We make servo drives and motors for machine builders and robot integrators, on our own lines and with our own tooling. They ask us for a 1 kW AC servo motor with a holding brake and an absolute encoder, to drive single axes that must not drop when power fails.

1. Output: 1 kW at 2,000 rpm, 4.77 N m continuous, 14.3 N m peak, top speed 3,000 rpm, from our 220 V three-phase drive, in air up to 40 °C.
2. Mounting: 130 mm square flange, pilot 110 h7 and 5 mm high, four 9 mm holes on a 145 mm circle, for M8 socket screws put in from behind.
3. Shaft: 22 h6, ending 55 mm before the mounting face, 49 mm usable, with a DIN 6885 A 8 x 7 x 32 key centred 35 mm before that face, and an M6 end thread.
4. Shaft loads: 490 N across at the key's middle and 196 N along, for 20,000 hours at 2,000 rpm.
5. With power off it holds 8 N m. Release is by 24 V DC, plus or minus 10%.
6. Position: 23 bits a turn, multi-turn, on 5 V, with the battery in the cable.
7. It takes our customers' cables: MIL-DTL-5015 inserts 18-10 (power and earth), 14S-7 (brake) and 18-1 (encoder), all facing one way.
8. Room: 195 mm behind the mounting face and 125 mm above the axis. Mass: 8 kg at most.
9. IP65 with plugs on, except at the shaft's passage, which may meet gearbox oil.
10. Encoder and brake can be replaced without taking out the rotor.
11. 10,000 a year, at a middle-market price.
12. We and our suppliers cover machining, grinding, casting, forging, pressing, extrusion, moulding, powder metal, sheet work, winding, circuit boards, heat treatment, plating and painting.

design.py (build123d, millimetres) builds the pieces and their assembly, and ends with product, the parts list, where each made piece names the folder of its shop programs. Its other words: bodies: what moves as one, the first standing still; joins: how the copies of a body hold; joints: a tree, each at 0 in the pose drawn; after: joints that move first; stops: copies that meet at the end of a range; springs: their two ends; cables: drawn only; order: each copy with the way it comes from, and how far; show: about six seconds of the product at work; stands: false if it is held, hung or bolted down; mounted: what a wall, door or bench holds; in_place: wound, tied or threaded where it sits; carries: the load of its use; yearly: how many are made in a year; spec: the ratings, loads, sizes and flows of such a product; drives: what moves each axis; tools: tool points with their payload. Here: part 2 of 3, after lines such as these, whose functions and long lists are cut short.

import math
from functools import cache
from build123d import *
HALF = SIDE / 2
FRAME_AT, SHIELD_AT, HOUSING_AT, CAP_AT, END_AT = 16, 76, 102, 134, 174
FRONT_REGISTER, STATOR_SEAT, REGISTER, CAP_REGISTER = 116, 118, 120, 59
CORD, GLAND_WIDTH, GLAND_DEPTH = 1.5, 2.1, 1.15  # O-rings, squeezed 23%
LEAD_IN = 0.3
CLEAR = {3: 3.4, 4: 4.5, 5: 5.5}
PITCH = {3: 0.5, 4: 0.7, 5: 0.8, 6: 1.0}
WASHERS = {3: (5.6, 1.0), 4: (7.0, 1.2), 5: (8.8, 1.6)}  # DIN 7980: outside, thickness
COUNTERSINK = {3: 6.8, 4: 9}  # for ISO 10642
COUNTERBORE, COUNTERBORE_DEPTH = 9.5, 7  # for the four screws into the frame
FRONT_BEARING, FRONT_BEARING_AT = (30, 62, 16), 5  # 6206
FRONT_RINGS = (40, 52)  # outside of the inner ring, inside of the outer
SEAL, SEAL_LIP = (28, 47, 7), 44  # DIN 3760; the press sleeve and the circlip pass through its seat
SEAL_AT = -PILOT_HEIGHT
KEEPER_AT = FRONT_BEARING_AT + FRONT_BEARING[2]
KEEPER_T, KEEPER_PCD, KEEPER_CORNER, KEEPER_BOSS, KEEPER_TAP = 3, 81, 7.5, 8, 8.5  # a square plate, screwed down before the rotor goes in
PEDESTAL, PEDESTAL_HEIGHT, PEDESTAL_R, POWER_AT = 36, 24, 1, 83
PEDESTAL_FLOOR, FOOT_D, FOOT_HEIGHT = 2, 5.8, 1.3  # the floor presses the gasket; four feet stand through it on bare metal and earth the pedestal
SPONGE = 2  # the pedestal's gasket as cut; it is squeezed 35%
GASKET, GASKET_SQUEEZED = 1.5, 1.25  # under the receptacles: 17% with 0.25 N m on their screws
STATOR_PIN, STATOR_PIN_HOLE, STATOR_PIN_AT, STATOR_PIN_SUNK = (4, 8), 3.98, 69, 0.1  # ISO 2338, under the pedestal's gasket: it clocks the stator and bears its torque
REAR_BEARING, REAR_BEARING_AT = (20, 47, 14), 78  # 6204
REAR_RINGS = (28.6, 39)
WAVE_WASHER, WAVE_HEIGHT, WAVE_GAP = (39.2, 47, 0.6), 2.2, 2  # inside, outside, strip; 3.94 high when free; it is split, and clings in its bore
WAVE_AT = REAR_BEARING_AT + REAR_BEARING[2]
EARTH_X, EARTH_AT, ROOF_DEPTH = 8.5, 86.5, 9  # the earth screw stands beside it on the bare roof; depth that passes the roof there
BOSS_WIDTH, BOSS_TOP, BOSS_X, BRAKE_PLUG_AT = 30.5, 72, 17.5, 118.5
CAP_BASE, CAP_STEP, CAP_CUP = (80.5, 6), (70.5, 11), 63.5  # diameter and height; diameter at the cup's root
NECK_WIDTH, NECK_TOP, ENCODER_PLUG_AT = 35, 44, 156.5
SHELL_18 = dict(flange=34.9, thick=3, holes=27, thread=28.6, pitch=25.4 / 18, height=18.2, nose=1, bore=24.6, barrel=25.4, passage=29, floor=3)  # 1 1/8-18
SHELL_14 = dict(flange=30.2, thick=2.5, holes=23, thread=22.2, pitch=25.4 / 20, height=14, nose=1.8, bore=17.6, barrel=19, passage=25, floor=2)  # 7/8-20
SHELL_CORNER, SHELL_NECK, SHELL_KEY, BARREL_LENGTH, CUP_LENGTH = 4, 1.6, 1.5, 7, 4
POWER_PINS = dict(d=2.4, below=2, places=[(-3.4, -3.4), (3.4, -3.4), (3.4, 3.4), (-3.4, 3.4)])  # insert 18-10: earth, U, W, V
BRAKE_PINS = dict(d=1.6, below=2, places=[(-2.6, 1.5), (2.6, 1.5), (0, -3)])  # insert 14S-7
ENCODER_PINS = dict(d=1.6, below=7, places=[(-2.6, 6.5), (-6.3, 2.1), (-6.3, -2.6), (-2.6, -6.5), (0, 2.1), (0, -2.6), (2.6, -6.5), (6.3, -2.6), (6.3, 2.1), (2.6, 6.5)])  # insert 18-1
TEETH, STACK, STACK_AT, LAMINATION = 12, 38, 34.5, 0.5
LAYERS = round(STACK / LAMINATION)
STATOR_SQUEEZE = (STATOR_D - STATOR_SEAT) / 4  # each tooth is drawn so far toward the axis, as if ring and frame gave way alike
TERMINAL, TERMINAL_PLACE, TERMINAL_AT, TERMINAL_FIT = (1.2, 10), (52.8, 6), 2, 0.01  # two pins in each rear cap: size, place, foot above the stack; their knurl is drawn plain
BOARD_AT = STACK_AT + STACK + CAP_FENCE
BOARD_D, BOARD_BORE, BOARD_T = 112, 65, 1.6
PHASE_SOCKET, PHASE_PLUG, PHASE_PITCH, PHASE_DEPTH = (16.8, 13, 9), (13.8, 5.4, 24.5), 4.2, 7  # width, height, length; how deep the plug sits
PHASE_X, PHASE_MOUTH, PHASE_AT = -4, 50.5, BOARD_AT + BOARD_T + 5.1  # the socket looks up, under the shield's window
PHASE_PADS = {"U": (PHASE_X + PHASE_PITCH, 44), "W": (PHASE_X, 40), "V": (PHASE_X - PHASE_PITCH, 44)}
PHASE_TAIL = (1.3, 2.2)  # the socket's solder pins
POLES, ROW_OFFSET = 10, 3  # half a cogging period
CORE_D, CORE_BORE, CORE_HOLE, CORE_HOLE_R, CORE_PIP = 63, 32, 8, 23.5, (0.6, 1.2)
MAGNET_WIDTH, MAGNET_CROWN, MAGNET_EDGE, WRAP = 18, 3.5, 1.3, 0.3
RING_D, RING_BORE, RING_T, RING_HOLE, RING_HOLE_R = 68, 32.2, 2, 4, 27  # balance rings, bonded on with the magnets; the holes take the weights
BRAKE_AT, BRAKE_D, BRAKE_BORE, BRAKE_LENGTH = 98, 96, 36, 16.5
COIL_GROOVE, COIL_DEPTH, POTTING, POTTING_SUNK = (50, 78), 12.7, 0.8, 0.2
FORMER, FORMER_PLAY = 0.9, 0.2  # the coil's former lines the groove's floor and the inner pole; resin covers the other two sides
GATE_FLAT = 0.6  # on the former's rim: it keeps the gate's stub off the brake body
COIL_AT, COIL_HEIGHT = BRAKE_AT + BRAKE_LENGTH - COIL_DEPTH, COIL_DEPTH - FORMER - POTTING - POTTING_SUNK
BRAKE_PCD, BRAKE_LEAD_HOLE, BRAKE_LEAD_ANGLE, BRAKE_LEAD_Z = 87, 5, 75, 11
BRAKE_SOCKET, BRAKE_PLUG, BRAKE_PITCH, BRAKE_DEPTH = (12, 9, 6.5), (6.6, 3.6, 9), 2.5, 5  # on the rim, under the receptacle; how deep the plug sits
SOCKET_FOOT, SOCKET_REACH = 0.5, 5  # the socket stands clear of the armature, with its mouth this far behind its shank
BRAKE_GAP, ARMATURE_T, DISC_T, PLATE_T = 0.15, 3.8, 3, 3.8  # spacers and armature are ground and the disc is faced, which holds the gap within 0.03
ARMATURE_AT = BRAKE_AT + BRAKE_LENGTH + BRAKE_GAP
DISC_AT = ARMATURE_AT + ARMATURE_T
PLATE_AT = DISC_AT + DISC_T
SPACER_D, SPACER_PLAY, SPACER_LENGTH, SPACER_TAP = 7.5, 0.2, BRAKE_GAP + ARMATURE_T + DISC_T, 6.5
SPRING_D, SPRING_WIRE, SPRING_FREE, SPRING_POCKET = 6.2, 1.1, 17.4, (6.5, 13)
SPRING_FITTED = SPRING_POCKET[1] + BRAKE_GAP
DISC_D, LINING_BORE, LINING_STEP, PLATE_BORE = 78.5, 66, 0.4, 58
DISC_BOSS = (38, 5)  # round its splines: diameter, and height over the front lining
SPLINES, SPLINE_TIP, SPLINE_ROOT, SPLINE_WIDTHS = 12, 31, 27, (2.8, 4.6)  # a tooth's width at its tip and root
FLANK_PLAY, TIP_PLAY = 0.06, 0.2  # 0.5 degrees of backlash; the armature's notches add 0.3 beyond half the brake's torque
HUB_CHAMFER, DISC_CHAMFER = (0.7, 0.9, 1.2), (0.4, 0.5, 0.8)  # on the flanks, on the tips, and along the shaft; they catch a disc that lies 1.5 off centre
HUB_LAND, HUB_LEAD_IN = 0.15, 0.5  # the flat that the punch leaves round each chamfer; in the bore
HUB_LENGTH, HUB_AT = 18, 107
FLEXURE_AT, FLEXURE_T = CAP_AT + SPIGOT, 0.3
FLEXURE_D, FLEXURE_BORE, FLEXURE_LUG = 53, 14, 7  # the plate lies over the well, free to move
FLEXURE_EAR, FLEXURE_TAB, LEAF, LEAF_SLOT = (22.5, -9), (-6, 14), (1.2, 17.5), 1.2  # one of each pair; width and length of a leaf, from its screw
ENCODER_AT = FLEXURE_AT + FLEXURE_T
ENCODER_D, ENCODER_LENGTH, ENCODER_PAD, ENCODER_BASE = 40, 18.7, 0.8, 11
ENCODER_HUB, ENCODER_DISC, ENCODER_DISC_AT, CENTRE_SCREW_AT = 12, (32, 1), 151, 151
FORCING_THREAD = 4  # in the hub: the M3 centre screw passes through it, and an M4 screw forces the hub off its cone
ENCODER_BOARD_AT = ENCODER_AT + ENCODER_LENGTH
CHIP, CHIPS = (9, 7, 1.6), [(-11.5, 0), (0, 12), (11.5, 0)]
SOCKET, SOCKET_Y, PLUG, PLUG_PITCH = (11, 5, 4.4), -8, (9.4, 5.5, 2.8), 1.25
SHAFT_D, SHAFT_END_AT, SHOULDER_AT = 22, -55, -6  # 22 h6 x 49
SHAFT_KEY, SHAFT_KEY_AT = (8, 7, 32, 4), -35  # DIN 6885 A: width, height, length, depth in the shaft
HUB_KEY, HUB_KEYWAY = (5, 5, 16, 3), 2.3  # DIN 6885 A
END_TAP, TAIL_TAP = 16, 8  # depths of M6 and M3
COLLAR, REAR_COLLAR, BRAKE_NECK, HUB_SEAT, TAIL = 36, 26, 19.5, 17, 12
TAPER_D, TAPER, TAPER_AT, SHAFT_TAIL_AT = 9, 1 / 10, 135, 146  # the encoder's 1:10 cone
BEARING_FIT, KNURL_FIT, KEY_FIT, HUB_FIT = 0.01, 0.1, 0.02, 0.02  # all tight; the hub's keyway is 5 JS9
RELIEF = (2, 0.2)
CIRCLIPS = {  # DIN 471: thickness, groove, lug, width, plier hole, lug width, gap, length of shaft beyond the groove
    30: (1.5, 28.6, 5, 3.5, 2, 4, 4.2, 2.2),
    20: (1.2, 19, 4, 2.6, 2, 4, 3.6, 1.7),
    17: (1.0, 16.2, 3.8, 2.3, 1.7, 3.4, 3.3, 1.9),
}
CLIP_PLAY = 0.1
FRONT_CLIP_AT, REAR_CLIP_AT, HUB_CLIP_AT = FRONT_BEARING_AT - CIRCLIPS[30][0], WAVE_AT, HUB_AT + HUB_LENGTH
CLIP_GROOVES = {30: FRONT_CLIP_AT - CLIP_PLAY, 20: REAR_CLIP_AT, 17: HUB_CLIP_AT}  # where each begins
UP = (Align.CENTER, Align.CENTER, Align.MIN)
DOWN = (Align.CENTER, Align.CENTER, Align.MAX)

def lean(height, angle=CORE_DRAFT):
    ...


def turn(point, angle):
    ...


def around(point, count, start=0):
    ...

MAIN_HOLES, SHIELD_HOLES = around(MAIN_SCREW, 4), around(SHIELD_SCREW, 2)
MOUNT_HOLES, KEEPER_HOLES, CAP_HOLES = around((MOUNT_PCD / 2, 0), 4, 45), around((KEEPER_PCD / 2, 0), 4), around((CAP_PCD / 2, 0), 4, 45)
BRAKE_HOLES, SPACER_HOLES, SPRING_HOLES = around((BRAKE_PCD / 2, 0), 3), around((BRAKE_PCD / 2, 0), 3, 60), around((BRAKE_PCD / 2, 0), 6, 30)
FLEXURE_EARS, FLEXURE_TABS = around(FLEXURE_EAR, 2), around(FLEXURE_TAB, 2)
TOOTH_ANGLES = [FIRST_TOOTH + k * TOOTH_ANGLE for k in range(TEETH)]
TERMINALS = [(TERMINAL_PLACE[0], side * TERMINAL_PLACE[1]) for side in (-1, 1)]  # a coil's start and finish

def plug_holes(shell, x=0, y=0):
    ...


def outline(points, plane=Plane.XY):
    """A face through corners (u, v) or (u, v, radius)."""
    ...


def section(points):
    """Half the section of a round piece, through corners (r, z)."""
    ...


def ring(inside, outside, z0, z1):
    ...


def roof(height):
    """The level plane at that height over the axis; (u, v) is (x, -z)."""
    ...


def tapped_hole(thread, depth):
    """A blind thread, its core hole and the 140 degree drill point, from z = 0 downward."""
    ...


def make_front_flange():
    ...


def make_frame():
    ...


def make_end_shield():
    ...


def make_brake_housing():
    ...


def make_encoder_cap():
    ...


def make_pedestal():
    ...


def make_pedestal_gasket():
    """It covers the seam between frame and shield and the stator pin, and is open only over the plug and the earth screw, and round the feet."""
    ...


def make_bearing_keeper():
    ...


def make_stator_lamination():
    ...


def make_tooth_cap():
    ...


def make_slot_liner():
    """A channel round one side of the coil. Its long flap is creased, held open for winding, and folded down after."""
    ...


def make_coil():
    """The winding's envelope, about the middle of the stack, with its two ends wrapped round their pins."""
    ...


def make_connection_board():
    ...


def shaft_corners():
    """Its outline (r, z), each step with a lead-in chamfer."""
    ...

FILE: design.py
def shaft_grooves():
    """Floor diameter, start and end of the circlips' grooves and the grinding reliefs."""
    width, depth = RELIEF
    clips = [(CIRCLIPS[d][1], at, at + CIRCLIPS[d][0] + CLIP_PLAY) for d, at in CLIP_GROOVES.items()]
    return clips + [(SHAFT_D - 2 * depth, SHOULDER_AT - width, SHOULDER_AT), (FRONT_BEARING[0] - 2 * depth, KEEPER_AT - width, KEEPER_AT), (REAR_BEARING[0] - 2 * depth, REAR_BEARING_AT, REAR_BEARING_AT + width)]


KEYWAYS = [(SHAFT_KEY, SHAFT_D, SHAFT_KEY_AT), (HUB_KEY, HUB_SEAT, HUB_AT + HUB_LENGTH / 2)]


def make_shaft():
    with BuildPart() as shaft:
        revolve(section([(0, SHAFT_END_AT), *shaft_corners(), (0, SHAFT_TAIL_AT)]), Axis.Z)
        for floor, start, end in shaft_grooves():
            revolve(ring(floor, 2 * COLLAR, start, end), Axis.Z, mode=Mode.SUBTRACT)
        for (width, _, length, depth), d, at in KEYWAYS:
            with BuildSketch(roof(d / 2 - depth)):
                with Locations((0, -at)):
                    SlotOverall(length, width - KEY_FIT, rotation=90)
            extrude(amount=depth, mode=Mode.SUBTRACT)
        with Locations(Location((0, 0, SHAFT_END_AT), (180, 0, 0))):
            add(tapped_hole(6, END_TAP), mode=Mode.SUBTRACT)
        with Locations((0, 0, SHAFT_TAIL_AT)):
            add(tapped_hole(3, TAIL_TAP), mode=Mode.SUBTRACT)
    return shaft.part


def make_rotor_lamination():
    with BuildPart() as lamination:
        with BuildSketch():
            Circle(CORE_D / 2)
            with PolarLocations(CORE_D / 2, POLES, 180 / POLES):  # pips that space the magnets
                RectangleRounded(2 * CORE_PIP[0], CORE_PIP[1], 0.3)
            Circle(CORE_BORE / 2, mode=Mode.SUBTRACT)
            with PolarLocations(CORE_HOLE_R, POLES):
                Circle(CORE_HOLE / 2, mode=Mode.SUBTRACT)
        extrude(amount=LAMINATION)
    return lamination.part


def make_balance_ring():
    with BuildPart() as disc:
        revolve(ring(RING_BORE, RING_D, 0, RING_T), Axis.Z)
        with PolarLocations(RING_HOLE_R, POLES):
            Hole(RING_HOLE / 2)
    return disc.part


def make_magnet():
    r, y = CORE_D / 2, MAGNET_WIDTH / 2
    x = math.sqrt(r**2 - y**2)
    with BuildPart() as magnet:
        with BuildSketch():
            with BuildLine():
                ThreePointArc((x, -y), (r, 0), (x, y))
                Line((x, y), (x + MAGNET_EDGE, y))
                ThreePointArc((x + MAGNET_EDGE, y), (r + MAGNET_CROWN, 0), (x + MAGNET_EDGE, -y))
                Line((x + MAGNET_EDGE, -y), (x, -y))
            make_face()
        extrude(amount=STACK / 2)
    return magnet.part


def make_rotor_wrap():
    """The band lies taut from crown to crown of one row of magnets."""
    crown, y = CORE_D / 2 + MAGNET_CROWN, MAGNET_WIDTH / 2
    rise = crown - math.sqrt((CORE_D / 2) ** 2 - y**2) - MAGNET_EDGE
    arc = (y**2 + rise**2) / (2 * rise)
    inside, outside = [outline(around((crown - arc + r / math.cos(math.pi / POLES), 0, r), POLES)) for r in (arc, arc + WRAP)]
    with BuildPart() as wrap:
        extrude(outside, STACK / 2)
        extrude(inside, STACK / 2, mode=Mode.SUBTRACT)
    return wrap.part


# ================================================================ brake
def lead_outlet(z):
    """Where the coil's ends reach the rim of the brake body; x points to the drive end."""
    return Location((0, 0, z), (0, 0, BRAKE_LEAD_ANGLE)) * Location((BRAKE_D / 2, 0, 0), (0, 90, 0))


def make_brake_body():
    bore, rim, (groove_in, groove_out), floor = BRAKE_BORE / 2, BRAKE_D / 2, COIL_GROOVE, BRAKE_LENGTH - COIL_DEPTH
    with BuildPart() as body:
        revolve(section([(bore + 0.5, 0), (rim - 0.5, 0), (rim, 0.5), (rim, BRAKE_LENGTH - 0.5), (rim - 0.5, BRAKE_LENGTH), (groove_out / 2, BRAKE_LENGTH), (groove_out / 2, floor),
                         (groove_in / 2, floor), (groove_in / 2, BRAKE_LENGTH), (bore, BRAKE_LENGTH), (bore, 0.5)]), Axis.Z)
        with Locations((0, 0, BRAKE_LENGTH)):
            with Locations(*BRAKE_HOLES):
                Hole(CLEAR[4] / 2)
            with Locations(*SPRING_HOLES):
                Hole(SPRING_POCKET[0] / 2, SPRING_POCKET[1])
            with Locations(*SPACER_HOLES):
                add(tapped_hole(3, SPACER_TAP), mode=Mode.SUBTRACT)
        with Locations(lead_outlet(BRAKE_LEAD_Z)):
            Hole(BRAKE_LEAD_HOLE / 2, rim - groove_out / 2 + 1)
    return body.part


def make_coil_former():
    bore, rim, top = COIL_GROOVE[0] / 2 + FORMER_PLAY / 2, COIL_GROOVE[1] / 2 - FORMER_PLAY, FORMER + COIL_HEIGHT + POTTING / 2
    draft = lean(top, 0.6)
    with BuildPart() as former:
        revolve(section([(bore + draft, 0), (rim, 0), (rim, FORMER), (bore + draft + FORMER, FORMER, 0.3), (bore + FORMER, top), (bore, top)]), Axis.Z)
        split(bisect_by=Plane.YZ.offset(rim - GATE_FLAT), keep=Keep.BOTTOM)
    return former.part


def make_brake_coil():
    return make_ring(COIL_GROOVE[0] + FORMER_PLAY + 2 * FORMER + 0.3, COIL_GROOVE[1] - 2 * POTTING, COIL_HEIGHT)


def make_brake_potting():
    """It covers the coil's rim and top; what seeps round the former is left out"""
    inner, outer, top = COIL_GROOVE[0] / 2, COIL_GROOVE[1] / 2, FORMER + COIL_HEIGHT
    with BuildPart() as potting:
        revolve(section([(outer - POTTING, FORMER), (outer, FORMER), (outer, top + POTTING), (inner, top + POTTING), (inner, top), (outer - POTTING, top)]), Axis.Z)
        add(make_coil_former(), mode=Mode.SUBTRACT)
    return potting.part


def notched_disc(bore, notches):
    """Armature and plate: the notches pass a spacer or a screw's head."""
    width = SPACER_D + SPACER_PLAY
    with BuildSketch() as disc:
        Circle(BRAKE_D / 2)
        with PolarLocations(BRAKE_PCD / 2 + width, notches):
            SlotCenterToCenter(2 * width, width, mode=Mode.SUBTRACT)
        fillet([v for v in disc.vertices() if math.hypot(v.X, v.Y) > BRAKE_D / 2 - 0.01], 2)
        Circle(bore / 2, mode=Mode.SUBTRACT)
    return disc.sketch


def make_armature():
    with BuildPart() as armature:
        extrude(notched_disc(BRAKE_BORE, len(BRAKE_HOLES + SPACER_HOLES)), ARMATURE_T)
    return armature.part


def make_brake_plate():
    with BuildPart() as plate:
        extrude(notched_disc(PLATE_BORE, len(BRAKE_HOLES)), PLATE_T)
        with Locations(*[(x, y, PLATE_T) for x, y in SPACER_HOLES]):
            CounterSinkHole(CLEAR[3] / 2, COUNTERSINK[3] / 2, counter_sink_angle=90)
    return plate.part


def make_brake_spacer():
    return make_ring(CLEAR[3], SPACER_D, SPACER_LENGTH)


def make_brake_spring():
    return make_ring(SPRING_D - 2 * SPRING_WIRE, SPRING_D, SPRING_FITTED)  # the coil spring's envelope


def spline_corners(flank=0, radial=0):
    """The hub's outline, grown so far square to the flanks and at the tips and roots."""
    (narrow, wide), depth = SPLINE_WIDTHS, (SPLINE_TIP - SPLINE_ROOT) / 2
    slope = (wide - narrow) / 2 / depth
    root, tip, grown = SPLINE_ROOT / 2 + radial, SPLINE_TIP / 2 + radial, flank * math.hypot(1, slope) - radial * slope
    tooth = [(root, -wide / 2 - grown, 0.5), (tip, -narrow / 2 - grown, 0.5), (tip, narrow / 2 + grown, 0.5), (root, wide / 2 + grown, 0.5)]
    return [turn(p, 360 * k / SPLINES) for k in range(SPLINES) for p in tooth]


def spline(z, flank=0, radial=0):
    return outline(spline_corners(flank, radial), Plane.XY.offset(z))


def make_friction_disc(stock=0):
    """stock: on the linings and in the splines, as pressed."""
    rim, lining, low, high, front, rear = DISC_D / 2, LINING_BORE / 2, LINING_STEP, DISC_T - LINING_STEP, -stock, DISC_T + stock
    (boss, top), (flank, radial, length) = DISC_BOSS, DISC_CHAMFER
    with BuildPart() as disc:
        revolve(section([(0, low), (lining - LINING_STEP, low), (lining + stock, front), (rim - 0.1, front), (rim, DISC_T / 2), (rim - 0.1, rear), (lining + stock, rear), (lining - LINING_STEP, high),
                         (boss / 2 + top - high, high, 2), (boss / 2, top), (0, top)]), Axis.Z)
        extrude(spline(0, FLANK_PLAY - stock, TIP_PLAY - stock), top, mode=Mode.SUBTRACT)
        loft([spline(low, FLANK_PLAY + flank, TIP_PLAY + radial), spline(low + length, FLANK_PLAY - stock, TIP_PLAY - stock)], ruled=True, mode=Mode.SUBTRACT)
    return disc.part


def hub_bore(stock=0):
    with BuildSketch() as bore:
        Circle(HUB_SEAT / 2 - stock)
        Rectangle(HUB_KEY[0], HUB_SEAT / 2 + HUB_KEYWAY, align=(Align.CENTER, Align.MIN))
    return bore.sketch


def make_brake_hub(stock=0):
    """stock: in the bore, as sintered."""
    flank, radial, length = HUB_CHAMFER
    with BuildPart() as hub:
        extrude(spline(0), HUB_LENGTH - length)
        loft([spline(HUB_LENGTH - length, -HUB_LAND, -HUB_LAND), spline(HUB_LENGTH, -flank, -radial)], ruled=True)
        extrude(hub_bore(stock), HUB_LENGTH, mode=Mode.SUBTRACT)
        Cone(HUB_SEAT / 2 + HUB_LEAD_IN, HUB_SEAT / 2 + HUB_LAND - stock, HUB_LEAD_IN, align=UP, mode=Mode.SUBTRACT)
    return hub.part


# ================================================================ encoder
def make_flexure():
    """A stiff plate on four slender leaves: two along y from the ears on the housing, two along x to the tabs on the encoder.
    It gives sideways at 60 N/mm, axially and in tilt, and holds against turning with 900 N m a radian."""
    (width, length), (ear_x, ear_y), lug = LEAF, FLEXURE_EAR, FLEXURE_LUG / 2
    ears = [Location(p, 90 + 180 * k) for k, p in enumerate(FLEXURE_EARS)]
    tabs = [Location(p, 180 * k) for k, p in enumerate(FLEXURE_TABS)]
    with BuildPart() as flexure:
        with BuildSketch() as flat:
            Circle(FLEXURE_D / 2)
            with Locations(*[Location(p, 180 * k) for k, p in enumerate(around((ear_x - lug - LEAF_SLOT, ear_y + length), 2))]):
                Rectangle(FLEXURE_D, FLEXURE_D, align=(Align.MIN, Align.MAX), mode=Mode.SUBTRACT)
            with Locations(*tabs):
                Circle(lug + LEAF_SLOT, mode=Mode.SUBTRACT)
                Rectangle(length, width + 2 * LEAF_SLOT, align=(Align.MIN, Align.CENTER), mode=Mode.SUBTRACT)
            with Locations(*ears, *tabs):
                Circle(lug)
                Rectangle(length, width, align=(Align.MIN, Align.CENTER))
            fillet(flat.vertices(), 0.5)
            Circle(FLEXURE_BORE / 2, mode=Mode.SUBTRACT)
            with Locations(*ears, *tabs):
                Circle(CLEAR[3] / 2, mode=Mode.SUBTRACT)
        extrude(amount=FLEXURE_T)
    return flexure.part


def make_encoder_body():
    hub, rim = ENCODER_HUB / 2 + 0.05, ENCODER_D / 2
    with BuildPart() as body:
        revolve(section([(hub, ENCODER_PAD), (rim, ENCODER_PAD), (rim, ENCODER_LENGTH), (rim - 2, ENCODER_LENGTH), (rim - 2, ENCODER_BASE), (hub, ENCODER_BASE)]), Axis.Z)
        with Locations(*FLEXURE_TABS):
            Cylinder(FLEXURE_LUG / 2, ENCODER_PAD, align=UP)
        with Locations(*[Location(p, (180, 0, 0)) for p in FLEXURE_TABS]):
            add(tapped_hole(3, 7), mode=Mode.SUBTRACT)
    return body.part


def make_encoder_hub():
    """Drawn from the large end of the shaft's cone."""
    r, cone, seat, end = ENCODER_HUB / 2, SHAFT_TAIL_AT + 1 - TAPER_AT, CENTRE_SCREW_AT - TAPER_AT, ENCODER_BOARD_AT - 1 - TAPER_AT
    with BuildPart() as hub:
        revolve(section([((TAPER_D - TAPER) / 2, 1), (r, 1), (r, end), (3.1, end), (3.1, seat), (FORCING_THREAD / 2, seat), (FORCING_THREAD / 2, cone), ((TAPER_D - TAPER * cone) / 2, cone)]), Axis.Z)
    return hub.part


def make_encoder_board():
    with BuildPart() as board:
        revolve(ring(7, ENCODER_D, 0, BOARD_T), Axis.Z)
    return board.part


def make_encoder_chip():
    with BuildPart() as chip:
        Box(*CHIP, align=UP)
        chamfer(chip.edges().group_by(Axis.Z)[-1], 0.3)
    return chip.part


def plug_section(grow):
    """The plug's keyed section, facing -y."""
    with BuildSketch(Plane.XZ) as face:
        with Locations((0, SOCKET[2] / 2)):
            Rectangle(PLUG[0] + grow, PLUG[2] + grow)
        with Locations((2, (SOCKET[2] + PLUG[2]) / 2)):
            Rectangle(1 + grow, 0.8 + grow)
    return face.sketch


def make_encoder_socket():
    with BuildPart() as socket:
        Box(*SOCKET, align=UP)
        extrude(plug_section(-0.02), SOCKET[1], mode=Mode.SUBTRACT)
    return socket.part


def make_encoder_plug():
    with BuildPart() as plug:
        extrude(plug_section(0), PLUG[1] - 1)
    return plug.part


# ================================================================ bought parts
def make_ring(inside, outside, length):
    with BuildPart() as tube:
        revolve(ring(inside, outside, 0, length), Axis.Z)
    return tube.part


def make_pin(d, length):
    with BuildPart() as pin:
        Cylinder(d / 2, length, align=UP)
        chamfer(pin.edges().filter_by(GeomType.CIRCLE), d / 10)
    return pin.part


def keyed(plug, plane, grow=0):
    """A plug's section, with its key off centre on one long side."""
    with BuildSketch(plane) as face:
        Rectangle(plug[0] + grow, plug[1] + grow)
        with Locations((plug[0] / 5, plug[1] / 2)):
            Rectangle(1.4 + grow, 1.2 + grow)
    return face.sketch


def make_plug(plug):
    """It goes in toward -z."""
    with BuildPart() as body:
        extrude(keyed(plug, Plane.XY), plug[2])
        chamfer(body.edges().group_by(Axis.Z)[0], LEAD_IN)
    return body.part


def make_phase_socket():
    """Drawn where it stands on the board's rear face."""
    with BuildPart() as socket:
        with Locations((PHASE_X, PHASE_MOUTH)):
            Box(*PHASE_SOCKET, align=(Align.CENTER, Align.MAX, Align.MIN))
        with Locations(*PHASE_PADS.values()):
            Cylinder(PHASE_TAIL[0] / 2, PHASE_TAIL[1], align=DOWN)
        mouth = roof(PHASE_MOUTH).shift_origin((PHASE_X, PHASE_MOUTH, PHASE_AT - BOARD_AT - BOARD_T))
        extrude(keyed(PHASE_PLUG, mouth, -0.02), -PHASE_DEPTH, mode=Mode.SUBTRACT)
    return socket.part


def make_brake_socket():
    """Its hollow shank lines the brake body's outlet for the coil's ends, and the resin bonds it there."""
    top = SOCKET_FOOT + BRAKE_SOCKET[2]
    with BuildPart() as socket:
        revolve(ring(BRAKE_LEAD_HOLE - 1.5, BRAKE_LEAD_HOLE - 0.1, (COIL_GROOVE[1] - BRAKE_D) / 2, 0), Axis.Z)
        Cylinder(BRAKE_LEAD_HOLE / 2 + 1, SOCKET_FOOT, align=UP)
        with Locations((-SOCKET_REACH / 2, 0, SOCKET_FOOT)):
            Box(*BRAKE_SOCKET, align=UP)
        extrude(keyed(BRAKE_PLUG, Plane((-SOCKET_REACH, 0, top), x_dir=(0, 1, 0), z_dir=(0, 0, 1)), -0.02), -BRAKE_DEPTH, mode=Mode.SUBTRACT)
    return socket.part


def make_receptacle(shell, pins):
    """Shell and insert, standing on z = 0; the key is at +y."""
    face, top, crest, pitch = shell["thick"], shell["thick"] + shell["height"], shell["thread"] / 2, shell["pitch"]
    root, bore = crest - 0.55 * pitch, shell["bore"] / 2
    turns = int((shell["height"] - SHELL_NECK - shell["nose"]) / pitch)
    start = top - shell["nose"] - turns * pitch
    ridges = [p for k in range(turns) for p in ((root, start + k * pitch), (crest, start + (k + 0.42) * pitch), (crest, start + (k + 0.58) * pitch))]
    with BuildPart() as receptacle:
        with BuildSketch():
            RectangleRounded(shell["flange"], shell["flange"], SHELL_CORNER)
            with Locations(*plug_holes(shell)):
                Circle(3.2 / 2, mode=Mode.SUBTRACT)
        extrude(amount=face)
        fillet(receptacle.faces().sort_by(Axis.Z)[-1].outer_wire().edges(), 0.4)
        revolve(section([(0, -BARREL_LENGTH), (shell["barrel"] / 2, -BARREL_LENGTH), (shell["barrel"] / 2, face / 2), (root, face / 2), *ridges, (root, top - shell["nose"]), (bore + 0.9, top), (0, top)]), Axis.Z)
        with BuildSketch(Plane.XY.offset(face + shell["floor"])):
            Circle(bore)
        extrude(amount=top, mode=Mode.SUBTRACT)
        with Locations((0, bore - 0.4, face)):
            Box(SHELL_KEY, 1.6, shell["height"] - 1, align=UP)
        with Locations(*pins["places"]):
            add(make_contact(shell, pins), mode=Mode.SUBTRACT)
    return receptacle.part


def make_contact(shell, pins):
    r, tip, tail = pins["d"] / 2, shell["thick"] + shell["height"] - pins["below"], -BARREL_LENGTH - CUP_LENGTH
    with BuildPart() as contact:
        revolve(section([(0, tip), (r, tip, r * 0.9), (r, 0), (r + 0.6, 0), (r + 0.6, -2), (r + 0.2, -2), (r + 0.2, tail), (0, tail)]), Axis.Z)
    return contact.part


def make_receptacle_gasket(shell):
    with BuildPart() as gasket:
        with BuildSketch():
            RectangleRounded(shell["flange"], shell["flange"], SHELL_CORNER)
            Circle(shell["barrel"] / 2 + 1, mode=Mode.SUBTRACT)
            with Locations(*plug_holes(shell)):
                Circle(3.2 / 2, mode=Mode.SUBTRACT)
        extrude(amount=GASKET)
    return gasket.part


def ball_track(bearing, play):
    bore, outside, width = bearing
    with BuildSketch(Plane.XZ) as ball:
        with Locations(((bore + outside) / 4, width / 2)):
            Circle(0.15 * (outside - bore) + play)
    return ball.sketch


def make_inner_ring(bearing, rings):
    bore, outside, width = bearing[0] / 2, rings[0] / 2, bearing[2]
    with BuildPart() as inner:
        revolve(section([(bore, 0, 0.6), (outside, 0), (outside, width), (bore, width, 0.6)]), Axis.Z)
        revolve(ball_track(bearing, 0.02), Axis.Z, mode=Mode.SUBTRACT)
    return inner.part


def make_outer_ring(bearing, rings):
    """With its balls and seals."""
    lip, inside, outside, width = rings[0] / 2 + 0.05, rings[1] / 2, bearing[1] / 2, bearing[2]
    with BuildPart() as outer:
        revolve(section([(lip, 0.5), (inside, 0.5), (inside, 0), (outside, 0, 0.6), (outside, width, 0.6), (inside, width), (inside, width - 0.5), (lip, width - 0.5)]), Axis.Z)
        revolve(ball_track(bearing, 0), Axis.Z)
    return outer.part


def make_shaft_seal():
    """The air side lies on z = 0."""
    r, h, w = SEAL[0] / 2, (SEAL[1] - SEAL[0]) / 2, SEAL[2]
    case = [(0.93, 0), (1, 0.1), (1, 0.9), (0.93, 1), (0.76, 1), (0.72, 0.95), (0.72, 0.28)]
    lip = [(0.3, 0.28), (0.25, 0.42), (0.3, 0.56), (0.3, 0.76), (0.36, 0.8), (0.36, 0.88), (0.3, 0.95), (0.23, 0.95), (0, 0.72), (0.205, 0.28), (0.22, 0)]
    with BuildPart() as seal:
        revolve(section([(r + a * h, b * w) for a, b in case] + [(r + a * w, b * w) for a, b in lip]), Axis.Z)
        with Locations((0, 0, 0.66 * w)):
            Torus(r + 0.34 * w, 0.07 * w)  # garter spring
    return seal.part


def make_o_ring(bore):
    with BuildPart() as o_ring:
        Torus((bore + CORD) / 2, CORD / 2)
    return o_ring.part


def make_wave_washer():
    inside, outside, strip = WAVE_WASHER
    wave, turns = (WAVE_HEIGHT - strip) / 2, [math.radians(10 * k) for k in range(36)]
    edges = [Edge.make_spline([(d / 2 * math.cos(a), d / 2 * math.sin(a), wave + wave * math.cos(3 * a)) for a in turns], periodic=True) for d in (inside, outside)]
    with BuildPart() as washer:
        extrude(Face.make_surface_from_curves(*edges), amount=strip, dir=(0, 0, 1))
        with Locations(Location((0, 0), 30)):
            Box(outside, WAVE_GAP, 3 * WAVE_HEIGHT, align=(Align.MIN, Align.CENTER, Align.CENTER), mode=Mode.SUBTRACT)
    return washer.part


def make_circlip(shaft):
    thick, groove, lug, width, hole, wide, gap, _ = CIRCLIPS[shaft]
    inner, across = groove / 2, gap / 2 + wide / 2
    down = math.sqrt((inner + lug - hole) ** 2 - across**2)
    with BuildPart() as clip:
        with BuildSketch() as flat:
            with Locations((0, 0.2 * width)):
                Circle(inner + 0.8 * width)
            with Locations((-across, -0.6 * inner), (across, -0.6 * inner)):
                Rectangle(wide, inner + lug, align=(Align.CENTER, Align.MAX))
            Circle(inner + lug, mode=Mode.INTERSECT)
            Circle(inner, mode=Mode.SUBTRACT)
            Rectangle(gap, inner + 2 * lug, align=(Align.CENTER, Align.MAX), mode=Mode.SUBTRACT)
            fillet(flat.vertices(), 0.15 * width)
            with Locations((-across, -down), (across, -down)):
                Circle(hole / 2, mode=Mode.SUBTRACT)
        extrude(amount=thick)
    return clip.part


def make_key(size):
    width, height, length, _ = size
    with BuildPart() as key:
        with BuildSketch():
            SlotOverall(length, width)
        extrude(amount=height)
        chamfer(key.edges().filter_by(Plane.XY), 0.3)
    return key.part


def make_screw(d, length, head="cap"):
    diameter, socket, small_socket = {3: (5.5, 2.5, 2), 4: (7, 3, 2.5), 5: (8.5, 4, 3)}[d]
    crown = {"cap": [(d / 2, 0), (diameter / 2, 0), (diameter / 2, 0.9 * d), (diameter / 2 - 0.1 * d, d), (0, d)],
             "button": [(d / 2, 0), (0.95 * d, 0), (0.95 * d, 0.1 * d), (0.75 * d, 0.36 * d), (0.42 * d, 0.55 * d), (0, 0.55 * d)],
             "sunk": [(d / 2, -0.62 * d), (1.12 * d, 0), (0, 0)]}[head]
    with BuildPart() as screw:
        revolve(section([(0, -length), (0.38 * d, -length), (d / 2, 0.12 * d - length), *crown]), Axis.Z)
        with BuildSketch(Plane.XY.offset(crown[-1][1])):
            RegularPolygon((socket if head == "cap" else small_socket) / 2, 6, major_radius=False)
        extrude(amount=-0.45 * d, mode=Mode.SUBTRACT)
    return screw.part


def make_spring_washer(d):
    outside, thick = WASHERS[d]
    with BuildPart() as washer:
        revolve(ring(d + 0.1, outside, 0, thick), Axis.Z)
        with Locations(Location((outside / 2, 0, thick / 2), (30, 0, 0))):
            Box(outside * 0.6, 0.25, 4 * thick, mode=Mode.SUBTRACT)
    return washer.part


LUG_PALM, LUG_TUBE = (8, 0.8), (2.3, 3.6, 4.5)  # ring terminal for 1.5 mm2 and M4, with its barrel bent up
LUG_REACH, LUG_RISE, LUG_ANGLE = 5.8, 1.5, 125  # the barrel's axis from the screw's, its foot, and the way it points


def make_earth_lug():
    (width, thick), (bore, tube, barrel) = LUG_PALM, LUG_TUBE
    with BuildPart() as lug:
        with BuildSketch():
            Circle(width / 2)
            Rectangle(LUG_REACH, tube - 1, align=(Align.MIN, Align.CENTER))
            Circle(4.3 / 2, mode=Mode.SUBTRACT)
        extrude(amount=thick)
        with Locations((LUG_REACH, 0)):
            Box(thick, tube - 1, LUG_RISE, align=(Align.MAX, Align.CENTER, Align.MIN))
        with Locations((LUG_REACH, 0, LUG_RISE + barrel)):
            Cylinder(tube / 2, barrel, align=DOWN)
            Cylinder(bore / 2, barrel - 1, align=DOWN, mode=Mode.SUBTRACT)
    return lug.part


# ================================================================ places
def at(station, place=(0, 0), angle=0, flip=False):
    """On the motor, z toward the encoder, or toward the drive end if flipped."""
    return Location((0, 0, HALF), (90, 0, 0)) * Location((*place, station), (0, 0, angle)) * Location((0, 0, 0), (180 * flip, 0, 0))


def on_tooth(station, angle, flip=False):
    return at(station, turn((-STATOR_SQUEEZE, 0), angle), angle, flip)


def above(height, x, station):
    """Upright, at that height over the axis."""
    return Location((x, -station, HALF + height))


PEDESTAL_FOOT = HALF + FOOT_HEIGHT
POWER_SEAT, BRAKE_SEAT, ENCODER_SEAT = PEDESTAL_FOOT + PEDESTAL_HEIGHT, BOSS_TOP, NECK_TOP
POWER = above(POWER_SEAT + GASKET_SQUEEZED, 0, POWER_AT)
BRAKE = above(BRAKE_SEAT + GASKET_SQUEEZED, BOSS_X, BRAKE_PLUG_AT)
ENCODER = above(ENCODER_SEAT + GASKET_SQUEEZED, 0, ENCODER_PLUG_AT)
UNDER = Location((0, 0, -(GASKET + GASKET_SQUEEZED) / 2))  # gaskets and O-rings are drawn before they are squeezed
ON_M3, ON_M4, ON_M5 = (Location((0, 0, WASHERS[d][1])) for d in (3, 4, 5))
SUNK_M3, SUNK_M4 = (Location((0, 0, 1.12 * d - COUNTERSINK[d] / 2)) for d in (3, 4))


def flange_seats(place, shell):
    return [place * Location((x, y, shell["thick"])) for x, y in plug_holes(shell)]


POWER_SEATS = flange_seats(POWER, SHELL_18)
SHORT_SEATS = flange_seats(BRAKE, SHELL_14) + flange_seats(ENCODER, SHELL_18)
CAP_SEATS = [at(CAP_AT + CAP_BASE[1], p) for p in CAP_HOLES]
MAIN_SEATS, SHIELD_SEATS = [at(CAP_AT, p) for p in MAIN_HOLES], [at(HOUSING_AT, p) for p in SHIELD_HOLES]
FLANGE_SEATS = [at(COUNTERBORE_DEPTH, p, flip=True) for p in MAIN_HOLES]
BRAKE_SEATS, EARTH_SEAT = [at(BRAKE_AT + BRAKE_LENGTH, p) for p in BRAKE_HOLES], above(HALF + LUG_PALM[1], EARTH_X, EARTH_AT)
OUTLET = at(BRAKE_AT) * lead_outlet(BRAKE_LEAD_Z)
BRAKE_PLUG_R = BRAKE_D / 2 + SOCKET_FOOT + BRAKE_SOCKET[2] - BRAKE_DEPTH  # its nose

if __name__ == "__main__":
    stator_lamination, rotor_lamination, tooth_cap, liner, coil, magnet = make_stator_lamination(), make_rotor_lamination(), make_tooth_cap(), make_slot_liner(), make_coil(), make_magnet()
    terminal = make_pin(*TERMINAL)
    wrap, m5x20, keeper_screw, m4_washer = make_rotor_wrap(), make_screw(5, 20), make_screw(4, 10, "sunk"), make_spring_washer(4)

    balance_ring, spacer, spring, chip, o_ring, large_gasket = make_balance_ring(), make_brake_spacer(), make_brake_spring(), make_encoder_chip(), make_o_ring(REGISTER), make_receptacle_gasket(SHELL_18)
    power_contact, brake_contact, encoder_contact = make_contact(SHELL_18, POWER_PINS), make_contact(SHELL_14, BRAKE_PINS), make_contact(SHELL_18, ENCODER_PINS)
    m5x70, m5x40, m4x25, m3x35, m3x12, m3x10 = make_screw(5, 70), make_screw(5, 40), make_screw(4, 25), make_screw(3, 35), make_screw(3, 12), make_screw(3, 10)
    sunk_screw, button_screw, m5_washer, m3_washer = make_screw(3, 16, "sunk"), make_screw(3, 6, "button"), make_spring_washer(5), make_spring_washer(3)
    assembly = Compound(children=[
        at(0) * make_front_flange(),  # Front flange-1
        at(FRAME_AT) * make_frame(),  # Frame-1
        at(SHIELD_AT) * make_end_shield(),  # End shield-1
        at(HOUSING_AT) * make_brake_housing(),  # Brake housing-1
        at(CAP_AT) * make_encoder_cap(),  # Encoder cap-1
        at(FRAME_AT + GLAND_DEPTH / 2) * make_o_ring(FRONT_REGISTER),  # Flange O-ring-1
        *[at(s) * o_ring for s in (SHIELD_AT - GLAND_DEPTH / 2, HOUSING_AT + GLAND_DEPTH / 2)],  # Shield O-ring
        at(CAP_AT + GLAND_DEPTH / 2) * make_o_ring(CAP_REGISTER),  # Cap O-ring-1
        *[seat * ON_M5 * m5x70 for seat in MAIN_SEATS],  # Main screw
        *[seat * ON_M5 * m5x40 for seat in SHIELD_SEATS],  # Shield screw
        *[seat * ON_M5 * m5x20 for seat in FLANGE_SEATS],  # Flange screw
        *[seat * m5_washer for seat in MAIN_SEATS + SHIELD_SEATS + FLANGE_SEATS],  # Spring washer M5
        # stator
        *[on_tooth(STACK_AT + k * LAMINATION, a) * stator_lamination for a in TOOTH_ANGLES for k in range(LAYERS)],  # Stator lamination
        *[on_tooth(s, a, flip=s == STACK_AT) * tooth_cap for a in TOOTH_ANGLES for s in (STACK_AT, STACK_AT + STACK)],  # Tooth cap
        *[on_tooth(STACK_AT + STACK / 2, a, flip) * liner for a in TOOTH_ANGLES for flip in (False, True)],  # Slot liner
        *[on_tooth(STACK_AT + STACK / 2, a) * coil for a in TOOTH_ANGLES],  # Stator coil
        *[on_tooth(STACK_AT + STACK + TERMINAL_AT, a) * Location(p) * terminal for a in TOOTH_ANGLES for p in TERMINALS],  # Terminal pin
        at(BOARD_AT) * make_connection_board(),  # Connection board-1
        at(BOARD_AT + BOARD_T) * make_phase_socket(),  # Phase socket-1
        above(HALF - STATOR_PIN_SUNK - STATOR_PIN[1], 0, STATOR_PIN_AT) * make_pin(*STATOR_PIN),  # Stator pin-1
        # rotor and bearings
        at(0) * make_shaft(),  # Shaft-1
        above(SHAFT_D / 2 - SHAFT_KEY[3], 0, SHAFT_KEY_AT) * Rot(Z=90) * make_key(SHAFT_KEY),  # Shaft key-1
        *[at(STACK_AT + k * LAMINATION, angle=ROW_OFFSET * (2 * k // LAYERS)) * rotor_lamination for k in range(LAYERS)],  # Rotor lamination
        *[at(s) * balance_ring for s in (STACK_AT - RING_T, STACK_AT + STACK)],  # Balance ring
        *[at(STACK_AT + row * STACK / 2, angle=row * ROW_OFFSET + 360 * k / POLES) * magnet for row in (0, 1) for k in range(POLES)],  # Magnet
        *[at(STACK_AT + row * STACK / 2, angle=row * ROW_OFFSET) * wrap for row in (0, 1)],  # Rotor wrap
        at(FRONT_BEARING_AT) * make_inner_ring(FRONT_BEARING, FRONT_RINGS),  # Front bearing inner ring-1
        at(FRONT_BEARING_AT) * make_outer_ring(FRONT_BEARING, FRONT_RINGS),  # Front bearing outer ring-1
        at(REAR_BEARING_AT) * make_inner_ring(REAR_BEARING, REAR_RINGS),  # Rear bearing inner ring-1
        at(REAR_BEARING_AT) * make_outer_ring(REAR_BEARING, REAR_RINGS),  # Rear bearing outer ring-1
        at(FRONT_CLIP_AT) * make_circlip(30),  # Front circlip-1
        at(REAR_CLIP_AT) * make_circlip(20),  # Rear circlip-1
        at(KEEPER_AT, angle=45) * make_bearing_keeper(),  # Bearing keeper-1
        *[at(KEEPER_AT + KEEPER_T, p) * SUNK_M4 * keeper_screw for p in KEEPER_HOLES],  # Keeper screw
        at(WAVE_AT) * make_wave_washer(),  # Wave washer-1
        at(SEAL_AT + SEAL[2], flip=True) * make_shaft_seal(),  # Shaft seal-1
        # brake
        at(BRAKE_AT) * make_brake_body(),  # Brake body-1
        at(COIL_AT) * make_coil_former(),  # Coil former-1
        at(COIL_AT + FORMER) * make_brake_coil(),  # Brake coil-1
        at(COIL_AT) * make_brake_potting(),  # Brake potting-1
        OUTLET * make_brake_socket(),  # Brake socket-1
        OUTLET * Location((-SOCKET_REACH, 0, BRAKE_PLUG_R - BRAKE_D / 2), (0, 0, 90)) * make_plug(BRAKE_PLUG),  # Brake plug-1
        *[at(ARMATURE_AT - SPRING_FITTED, p) * spring for p in SPRING_HOLES],  # Brake spring
        *[at(PLATE_AT - SPACER_LENGTH, p) * spacer for p in SPACER_HOLES],  # Brake spacer
        at(ARMATURE_AT) * make_armature(),  # Armature-1
        at(DISC_AT) * make_friction_disc(),  # Friction disc-1
        at(PLATE_AT) * make_brake_plate(),  # Brake plate-1
        *[at(PLATE_AT + PLATE_T, p) * SUNK_M3 * sunk_screw for p in SPACER_HOLES],  # Plate screw
        *[seat * ON_M4 * m4x25 for seat in BRAKE_SEATS],  # Brake screw
        at(HUB_AT) * make_brake_hub(),  # Brake hub-1
        above(HUB_SEAT / 2 - HUB_KEY[3], 0, HUB_AT + HUB_LENGTH / 2) * Rot(Z=90) * make_key(HUB_KEY),  # Hub key-1
        at(HUB_CLIP_AT) * make_circlip(17),  # Hub circlip-1
        # encoder
        at(FLEXURE_AT) * make_flexure(),  # Flexure-1
        *[place * button_screw for place in [at(FLEXURE_AT, p, flip=True) for p in FLEXURE_TABS] + [at(ENCODER_AT, p) for p in FLEXURE_EARS]],  # Flexure screw
        at(ENCODER_AT) * make_encoder_body(),  # Encoder body-1
        at(TAPER_AT) * make_encoder_hub(),  # Encoder hub-1
        at(ENCODER_DISC_AT) * make_ring(ENCODER_HUB, *ENCODER_DISC),  # Encoder disc-1
        at(ENCODER_BOARD_AT) * make_encoder_board(),  # Encoder board-1
        *[at(ENCODER_BOARD_AT + BOARD_T, p) * chip for p in CHIPS],  # Encoder chip
        at(ENCODER_BOARD_AT + BOARD_T, (0, SOCKET_Y)) * make_encoder_socket(),  # Encoder socket-1
        at(ENCODER_BOARD_AT + BOARD_T, (0, SOCKET_Y)) * make_encoder_plug(),  # Encoder plug-1
        at(CENTRE_SCREW_AT) * m3x12,  # Encoder screw-1
        *[seat * ON_M3 * m3x12 for seat in CAP_SEATS],  # Cap screw
        # connections
        above(HALF, EARTH_X, EARTH_AT) * Rot(Z=LUG_ANGLE) * make_earth_lug(),  # Earth lug-1
        *[seat * m4_washer for seat in [EARTH_SEAT, *BRAKE_SEATS]],  # Spring washer M4
        EARTH_SEAT * ON_M4 * make_screw(4, 8, "button"),  # Earth screw-1
        above(HALF + (FOOT_HEIGHT - SPONGE) / 2, 0, POWER_AT) * make_pedestal_gasket(),  # Pedestal gasket-1
        above(PEDESTAL_FOOT, 0, POWER_AT) * make_pedestal(),  # Pedestal-1
        above(PHASE_MOUTH - PHASE_DEPTH, PHASE_X, PHASE_AT) * make_plug(PHASE_PLUG),  # Phase plug-1
        *[place * UNDER * large_gasket for place in (POWER, ENCODER)],  # Large gasket
        BRAKE * UNDER * make_receptacle_gasket(SHELL_14),  # Small gasket-1
        POWER * make_receptacle(SHELL_18, POWER_PINS),  # Power receptacle-1
        *[POWER * Location(p) * power_contact for p in POWER_PINS["places"]],  # Power contact
        BRAKE * make_receptacle(SHELL_14, BRAKE_PINS),  # Brake receptacle-1
        *[BRAKE * Location(p) * brake_contact for p in BRAKE_PINS["places"]],  # Brake contact
        ENCODER * make_receptacle(SHELL_18, ENCODER_PINS),  # Encoder receptacle-1
        *[ENCODER * Location(p) * encoder_contact for p in ENCODER_PINS["places"]],  # Encoder contact
        *[seat * ON_M3 * m3x35 for seat in POWER_SEATS],  # Pedestal screw
        *[seat * ON_M3 * m3x10 for seat in SHORT_SEATS],  # Receptacle screw
        *[seat * m3_washer for seat in POWER_SEATS + SHORT_SEATS + CAP_SEATS],  # Spring washer M3
    ])


# ================================================================ product
REAR, FRONT, TOP = [0, -1, 0], [0, 1, 0], [0, 0, 1]
PAINT = "#2a2b2e paint"
ENCODER_UNIT = "optical absolute encoder 40 x 25, 23 bit multi-turn, 5 V 0.15 A, 1:10 cone"
RECEPTACLES = {
    "Power": "receptacle MS3102A 18-10P, 4 pins, 500 V 23 A",
    "Brake": "receptacle MS3102A 14S-7P, 3 pins, 500 V 13 A",
    "Encoder": "receptacle MS3102A 18-1P, 10 pins, 200 V 13 A",
}


def point(x, y, station):
    return [x, -station, HALF + y]


def way(x, y, s=0):
    return [x, -s, y]


def copies(name, count, first=1):
    return [f"{name}-{k}" for k in range(first, first + count)]


def put(names, side, travel):
    return {"put": [names] if isinstance(names, str) else names, "from": side, "travel": travel}


def thread(d, start, end):
    return {"male": False, "d": d, "pitch": PITCH[d], "from": start, "to": end}


def made(folder, material, finish):
    return {"folder": folder, "material": material, "finish": finish}


def bought(name, material, finish, grams, **more):
    return {"bought": name, "material": material, "finish": finish, "grams": grams, **more}


def screw(size):
    return {"bought": size, "finish": "nickel"}


def lead(d, colour, *stops):
    """A wire through (x, y, station, direction) stops."""
    return {"d": d, "finish": f"{colour} plastic", "through": [["housing", point(*stop[:3]), way(*stop[3])] for stop in stops]}


def cup(seat, x, station, place):
    """The end of a contact's solder cup."""
    return (x + place[0], seat + GASKET_SQUEEZED - BARREL_LENGTH - CUP_LENGTH, station - place[1], (0, 1))


def service_loop(x, station, first, marks, last):
    """Stops of a lead that lies in a loop under a receptacle; marks: across from its axis, height, and along from its axis."""
    places = [first[:3], *[(x + u, y, station + v) for u, y, v in marks], last[:3]]
    return [first, *[(*p, tuple((Vector(b) - Vector(a)).normalized())) for a, p, b in zip(places, places[1:], places[2:])], last]


POWER_LOOPS = {  # 50 to 65 long, in bends of about three diameters
    "earth": [(6.5, 79.5, -2.5), (8.5, 83.5, 2), (9.5, 81, 8), (7.5, 75, 10.5), (2.5, 71.5, 8.5), (-2.5, 74, 5.5)],
    "U": [(5, 77, 4), (10.5, 81.5, -3), (7, 82.5, -11), (-0.5, 77.5, -12.5), (-3, 71.5, -7), (0, 72.5, 1)],
    "W": [(-7, 76.5, 6), (-10.5, 80.5, 1.5), (-11.5, 79, -5), (-9, 72.5, -9), (-3, 69.5, -8.5), (2.5, 72.5, -5.5)],
    "V": [(-11, 77.5, 5.5), (-8, 83, 9), (-2, 82, 12.5), (1, 75.5, 12.5), (-1, 70, 8), (-3, 71.5, 1)],
}
BRAKE_LOOPS = [  # 60 long
    [(-0.5, 64, -5), (6, 64.5, -6.5), (8.5, 58, -7), (2.5, 49.5, -9), (0.5, 46, -1.5), (1, 52, 3.5)],
    [(2, 63, -5), (8, 63.5, -3), (10.5, 58, -1.5), (7, 50, -4), (3, 46, 1), (-0.5, 50.5, 5)],
]


def power_leads():
    """The receptacle's pigtails are long enough to hold it aside while the plug and the earth screw go in."""
    x, y = turn((LUG_REACH, 0), LUG_ANGLE)
    starts = {phase: (pad[0], PHASE_MOUTH - PHASE_DEPTH + PHASE_PLUG[2], PHASE_AT, (0, 1)) for phase, pad in PHASE_PADS.items()}
    starts["earth"] = (EARTH_X + x, HALF + LUG_RISE + LUG_TUBE[2], EARTH_AT - y, (0, 1))
    return [lead(2, colour, *service_loop(0, POWER_AT, starts[name], POWER_LOOPS[name], cup(POWER_SEAT, 0, POWER_AT, place)))
            for name, colour, place in zip(("earth", "U", "W", "V"), ("green", "red", "black", "white"), POWER_PINS["places"])]


def brake_leads():
    """The receptacle's pigtails, from the plug."""
    starts = [(*turn((BRAKE_PLUG_R + BRAKE_PLUG[2], side * BRAKE_PITCH / 2), BRAKE_LEAD_ANGLE), BRAKE_AT + BRAKE_LEAD_Z + SOCKET_REACH, turn((1, 0), BRAKE_LEAD_ANGLE)) for side in (1, -1)]
    return [lead(1.4, colour, *service_loop(BOSS_X, BRAKE_PLUG_AT, start, marks, cup(BRAKE_SEAT, BOSS_X, BRAKE_PLUG_AT, place)))
            for colour, start, marks, place in zip(("blue", "yellow"), starts, BRAKE_LOOPS, BRAKE_PINS["places"][1:])]


def brake_coil_ends():
    """Sleeved, from the coil's rim through the socket's shank to its contacts."""
    return [lead(0.8, "white", *[(*turn((r, side), BRAKE_LEAD_ANGLE), BRAKE_AT + BRAKE_LEAD_Z, turn((1, 0), BRAKE_LEAD_ANGLE)) for r in (COIL_GROOVE[1] / 2 - POTTING, BRAKE_D / 2)]) for side in (1, -1)]


def encoder_leads():
    """5 V, 0 V, the data pair, the battery pair and the screen. They are long enough to hold the cap aside while the plug goes in, and their slack lies in an S behind the board."""
    mouth, level, middle, wires = SOCKET_Y - PLUG[1] + 1, ENCODER_BOARD_AT + BOARD_T + SOCKET[2] / 2, 8.5, []
    for k, (colour, pin) in enumerate(zip(("red", "black", "blue", "violet", "brown", "orange", "grey"), (8, 7, 9, 6, 4, 5, 2))):
        x, place = (k - 3) * PLUG_PITCH, ENCODER_PINS["places"][pin]
        r = middle - x
        wires.append(lead(0.9, colour, (x, mouth, level, (0, -1)), (middle, mouth - r, level + 2, (1, 0, 0.15)), (middle + r, mouth, level + 4, (0, 1)),
                          (middle, mouth + r, level + 6, (-1, 0)), (-middle, mouth + r, level + 6, (-1, 0)), (-2 * middle - x, mouth + 2 * middle, level + 6, (0, 1)),
                          (-middle - x, (ENCODER_D + x) / 2, level + 2 - place[1] / 3, (1, 1, -0.5)), cup(ENCODER_SEAT, 0, ENCODER_PLUG_AT, place)))
    return wires


STACKS = [copies("Stator lamination", LAYERS, 1 + k * LAYERS) for k in range(TEETH)]
CORE = copies("Rotor lamination", LAYERS)
ENCODER_FIXED = ["Encoder body-1", "Encoder board-1", *copies("Encoder chip", len(CHIPS)), "Encoder socket-1"]
ENCODER_TURNING = ["Encoder hub-1", "Encoder disc-1"]


def tooth_joins(k):
    stack, coil, pins = STACKS[k], f"Stator coil-{k + 1}", copies("Terminal pin", 2, 1 + 2 * k)
    return [*[[a, b, "glue"] for a, b in zip(stack, stack[1:])],  # bonding varnish
            *[[sheet, "Frame-1", "glue"] for sheet in stack[:: 2 * LAYERS // 3]],  # the ring of twelve packs is shrunk in as one, and varnish then bonds every sheet
            *[[coil, other, "glue"] for other in copies("Tooth cap", 2, 1 + 2 * k) + copies("Slot liner", 2, 1 + 2 * k)],  # impregnating varnish, as for the caps and the board
            [f"Tooth cap-{2 * k + 1}", stack[0], "glue"], [f"Tooth cap-{2 * k + 2}", stack[-1], "glue"],
            *[join for pin in pins for join in ([pin, f"Tooth cap-{2 * k + 2}", "press"], [pin, coil, "solder"], [pin, "Connection board-1", "solder"])],
            [f"Tooth cap-{2 * k + 2}", "Connection board-1", "glue"]]


def tooth_steps(k):
    x, y = turn((0, 1), TOOTH_ANGLES[k])
    return {"group": f"tooth {k + 1}", "steps": [
        *[put(sheet, REAR, 5) for sheet in STACKS[k]],
        put(f"Slot liner-{2 * k + 1}", way(x, y), 20), put(f"Slot liner-{2 * k + 2}", way(-x, -y), 20),
        put(f"Tooth cap-{2 * k + 1}", FRONT, 10), put(f"Tooth cap-{2 * k + 2}", REAR, 10), put(copies("Terminal pin", 2, 1 + 2 * k), REAR, 10),
        {"put": [f"Stator coil-{k + 1}"], "in_place": "wound"}]}


def sems_steps(screws, washers, side, travel):
    """Each screw comes with its spring washer captive behind the rolled thread, and they go in as one."""
    groups = [{"group": f"{name} with washer", "steps": [put(name, side, 10), put(washer, [-v for v in side], 80)]} for name, washer in zip(screws, washers)]
    return [*groups, put([f"@{group['group']}" for group in groups], side, travel)]


def receptacle_steps(name, pins, screws, washers):
    return [put([f"{name} receptacle-1", *copies(f"{name} contact", len(pins["places"]))], TOP, 25), *sems_steps(screws, washers, TOP, 60)]


product = {
    "name": "AC servo motor, 130 flange, 1 kW, with brake and absolute encoder",
    "yearly": 10000,
    "pieces": {
        "Front flange": made("front_flange", "aluminium A380", PAINT),
        "Frame": made("frame", "aluminium 6063-T6", PAINT),
        "End shield": made("end_shield", "aluminium A380", PAINT),
        "Brake housing": made("brake_housing", "aluminium A380", PAINT),
        "Encoder cap": made("encoder_cap", "aluminium A380", PAINT),
        "Pedestal": made("pedestal", "aluminium A380", "#1b1b1d paint"),
        "Pedestal gasket": made("pedestal_gasket", "foam", "black foam"),  # closed-cell NBR sponge
        "Stator lamination": made("stator_lamination", "electrical steel M400-50A", "steel"),
        "Tooth cap": made("tooth_cap", "PA6-GF30 V0", "#e6dcc0 plastic"),
        "Slot liner": made("slot_liner", "PET", "white plastic"),  # a class F laminate of polyester film and aramid paper
        "Connection board": made("connection_board", "FR4", "green"),
        "Shaft": made("shaft", "steel C45", "bright steel"),
        "Rotor lamination": made("rotor_lamination", "electrical steel M400-50A", "steel"),
        "Balance ring": made("balance_ring", "aluminium 5052-H32", "aluminium"),
        "Bearing keeper": made("bearing_keeper", "structural steel S355", "zinc steel"),
        "Brake body": made("brake_body", "mild steel S235", "zinc steel"),
        "Coil former": made("coil_former", "PA6-GF30 V0", "#e6dcc0 plastic"),
        "Brake spring": made("brake_spring", "spring steel", "steel"),
        "Brake spacer": made("brake_spacer", "sintered stainless steel", "stainless steel"),
        "Armature": made("armature", "mild steel S235", "blackened steel"),
        "Friction disc": made("friction_disc", "bakelite", "#4a3a2a plastic"),  # filled phenolic lining
        "Brake plate": made("brake_plate", "mild steel S235", "blackened steel"),
        "Brake hub": made("brake_hub", "sintered steel", "steel"),
        "Flexure": made("flexure", "stainless spring steel 301", "stainless steel"),
        # The coils and the wrap are wound by the maker, from bought wire and band, and drawn as their envelopes
        "Stator coil": bought("enamelled copper wire 1.0, class F, stator winding of 48 turns, 5.1 A", "copper", "copper", 41.4),
        "Magnet": bought("sintered arc magnet N45SH, 18 x 19 x 3.5", "neodymium magnet", "nickel", 7.3),
        "Rotor wrap": bought("aramid band 19 x 0.3, wound on with epoxy", "aramid fabric", "#d8c37a fabric", 1.7),
        "Brake coil": bought("self-bonded brake coil, 990 turns of 0.32 wire, 24 V 0.56 A", "copper", "copper", 144),
        "Brake potting": bought("epoxy potting resin", "epoxy resin", "black plastic", 7),
        "Terminal pin": bought("knurled terminal pin 1.2 x 10, tinned copper", "copper, tinned", "tin", 0.1),
        "Phase socket": bought("keyed board socket, 3 ways, 4.2 pitch, angled, 600 V 20 A", "PA6", "white plastic", 2.6),
        "Phase plug": bought("keyed crimp plug, 3 ways, 4.2 pitch, 600 V 20 A", "PA6", "#e8e2cf plastic", 2.4),
        "Brake socket": bought("keyed socket, 2 ways, 2.5 pitch, for a 5 mm hole, 250 V 3 A", "PA6", "white plastic", 1),
        "Brake plug": bought("keyed crimp plug, 2 ways, 2.5 pitch, 250 V 3 A", "PA6", "#e8e2cf plastic", 0.3),
        "Stator pin": {"bought": f"ISO2338 {STATOR_PIN[0]}x{STATOR_PIN[1]}"},
        "Front bearing inner ring": bought("ball bearing 6206-2RS, 30 x 62 x 16", "bearing steel 100Cr6", "bright steel", 55),
        "Front bearing outer ring": bought("ball bearing 6206-2RS, 30 x 62 x 16", "bearing steel 100Cr6", "bright steel", 145),
        "Rear bearing inner ring": bought("ball bearing 6204-2RS, 20 x 47 x 14", "bearing steel 100Cr6", "bright steel", 28),
        "Rear bearing outer ring": bought("ball bearing 6204-2RS, 20 x 47 x 14", "bearing steel 100Cr6", "bright steel", 78),
        "Wave washer": bought("split wave spring washer for bearing 6204, 47 x 39.2 x 0.6, 90 N", "spring steel", "bright steel", 2.349, flexible=True),
        "Shaft seal": bought("rotary shaft seal 28 x 47 x 7, type A, nbr", "rubber", "black rubber", 15),
        "Front circlip": bought("shaft circlip DIN 471 30 x 1.5, groove 28.6 x 1.6", "spring steel", "blackened spring steel", 3.158),
        "Rear circlip": bought("shaft circlip DIN 471 20 x 1.2, groove 19 x 1.3", "spring steel", "blackened spring steel", 1.308),
        "Hub circlip": bought("shaft circlip DIN 471 17 x 1, groove 16.2 x 1.1", "spring steel", "blackened spring steel", 0.833),
        "Shaft key": bought("parallel key DIN6885 A 8 x 7 x 32, steel C45", "steel C45", "bright steel", 13.31),
        "Hub key": bought("parallel key DIN6885 A 5 x 5 x 16, steel C45", "steel C45", "bright steel", 2.93),
        "Flange O-ring": {"bought": f"ORING {FRONT_REGISTER}x{CORD}"},
        "Shield O-ring": {"bought": f"ORING {REGISTER}x{CORD}"},
        "Cap O-ring": {"bought": f"ORING {CAP_REGISTER}x{CORD}"},
        "Encoder body": bought(ENCODER_UNIT, "aluminium", "aluminium", 36, threads=[thread(3, [*p, 0], [*p, 7]) for p in FLEXURE_TABS]),
        "Encoder hub": bought(ENCODER_UNIT, "brass", "brass", 11, threads=[thread(FORCING_THREAD, [0, 0, CENTRE_SCREW_AT - TAPER_AT], [0, 0, SHAFT_TAIL_AT + 1 - TAPER_AT])]),
        "Encoder disc": bought(ENCODER_UNIT, "glass", "clear", 1.7),
        "Encoder board": bought(ENCODER_UNIT, "FR4", "green plastic", 4),
        "Encoder chip": bought(ENCODER_UNIT, "epoxy", "black plastic", 0.2),
        "Encoder socket": bought(ENCODER_UNIT, "PA6", "white plastic", 0.3),
        "Encoder plug": bought("keyed crimp plug, 7 ways, 1.25 pitch", "PA6", "#e8e2cf plastic", 0.3),
        "Power receptacle": bought(RECEPTACLES["Power"], "aluminium", "#2e3132 paint", 24),
        "Power contact": bought(RECEPTACLES["Power"], "brass", "nickel", 1.2),
        "Brake receptacle": bought(RECEPTACLES["Brake"], "aluminium", "#2e3132 paint", 14),
        "Brake contact": bought(RECEPTACLES["Brake"], "brass", "nickel", 0.5),
        "Encoder receptacle": bought(RECEPTACLES["Encoder"], "aluminium", "#2e3132 paint", 24),
        "Encoder contact": bought(RECEPTACLES["Encoder"], "brass", "nickel", 0.5),
        "Large gasket": bought("flange gasket for receptacle shell 18, 1.5 thick", "rubber NBR", "black rubber", 1.2),
        "Small gasket": bought("flange gasket for receptacle shell 14S, 1.5 thick", "rubber NBR", "black rubber", 1.0),
        "Earth lug": bought("bare ring terminal 1.5 mm2, M4, bent 90 degrees", "copper, tinned", "tin", 0.7),
        # A screw that has no spring washer goes in with threadlocker. The others are bought with their washers captive; the neck under the head is left out
        "Main screw": screw("ISO4762 M5x70"),
        "Shield screw": screw("ISO4762 M5x40"),
        "Flange screw": screw("ISO4762 M5x20"),
        "Keeper screw": screw("ISO10642 M4x10"),
        "Brake screw": screw("ISO4762 M4x25"),
        "Earth screw": screw("ISO7380 M4x8"),
        "Pedestal screw": screw("ISO4762 M3x35"),
        "Cap screw": screw("ISO4762 M3x12"),
        "Receptacle screw": screw("ISO4762 M3x10"),
        "Encoder screw": screw("ISO4762 M3x12"),
        "Plate screw": screw("ISO10642 M3x16"),
        "Flexure screw": screw("ISO7380 M3x6"),
        "Spring washer M5": bought("spring lock washer M5, DIN 7980, square section, 5.1 x 8.8 x 1.6, captive on its screw", "zinc steel", "nickel", 0.42),
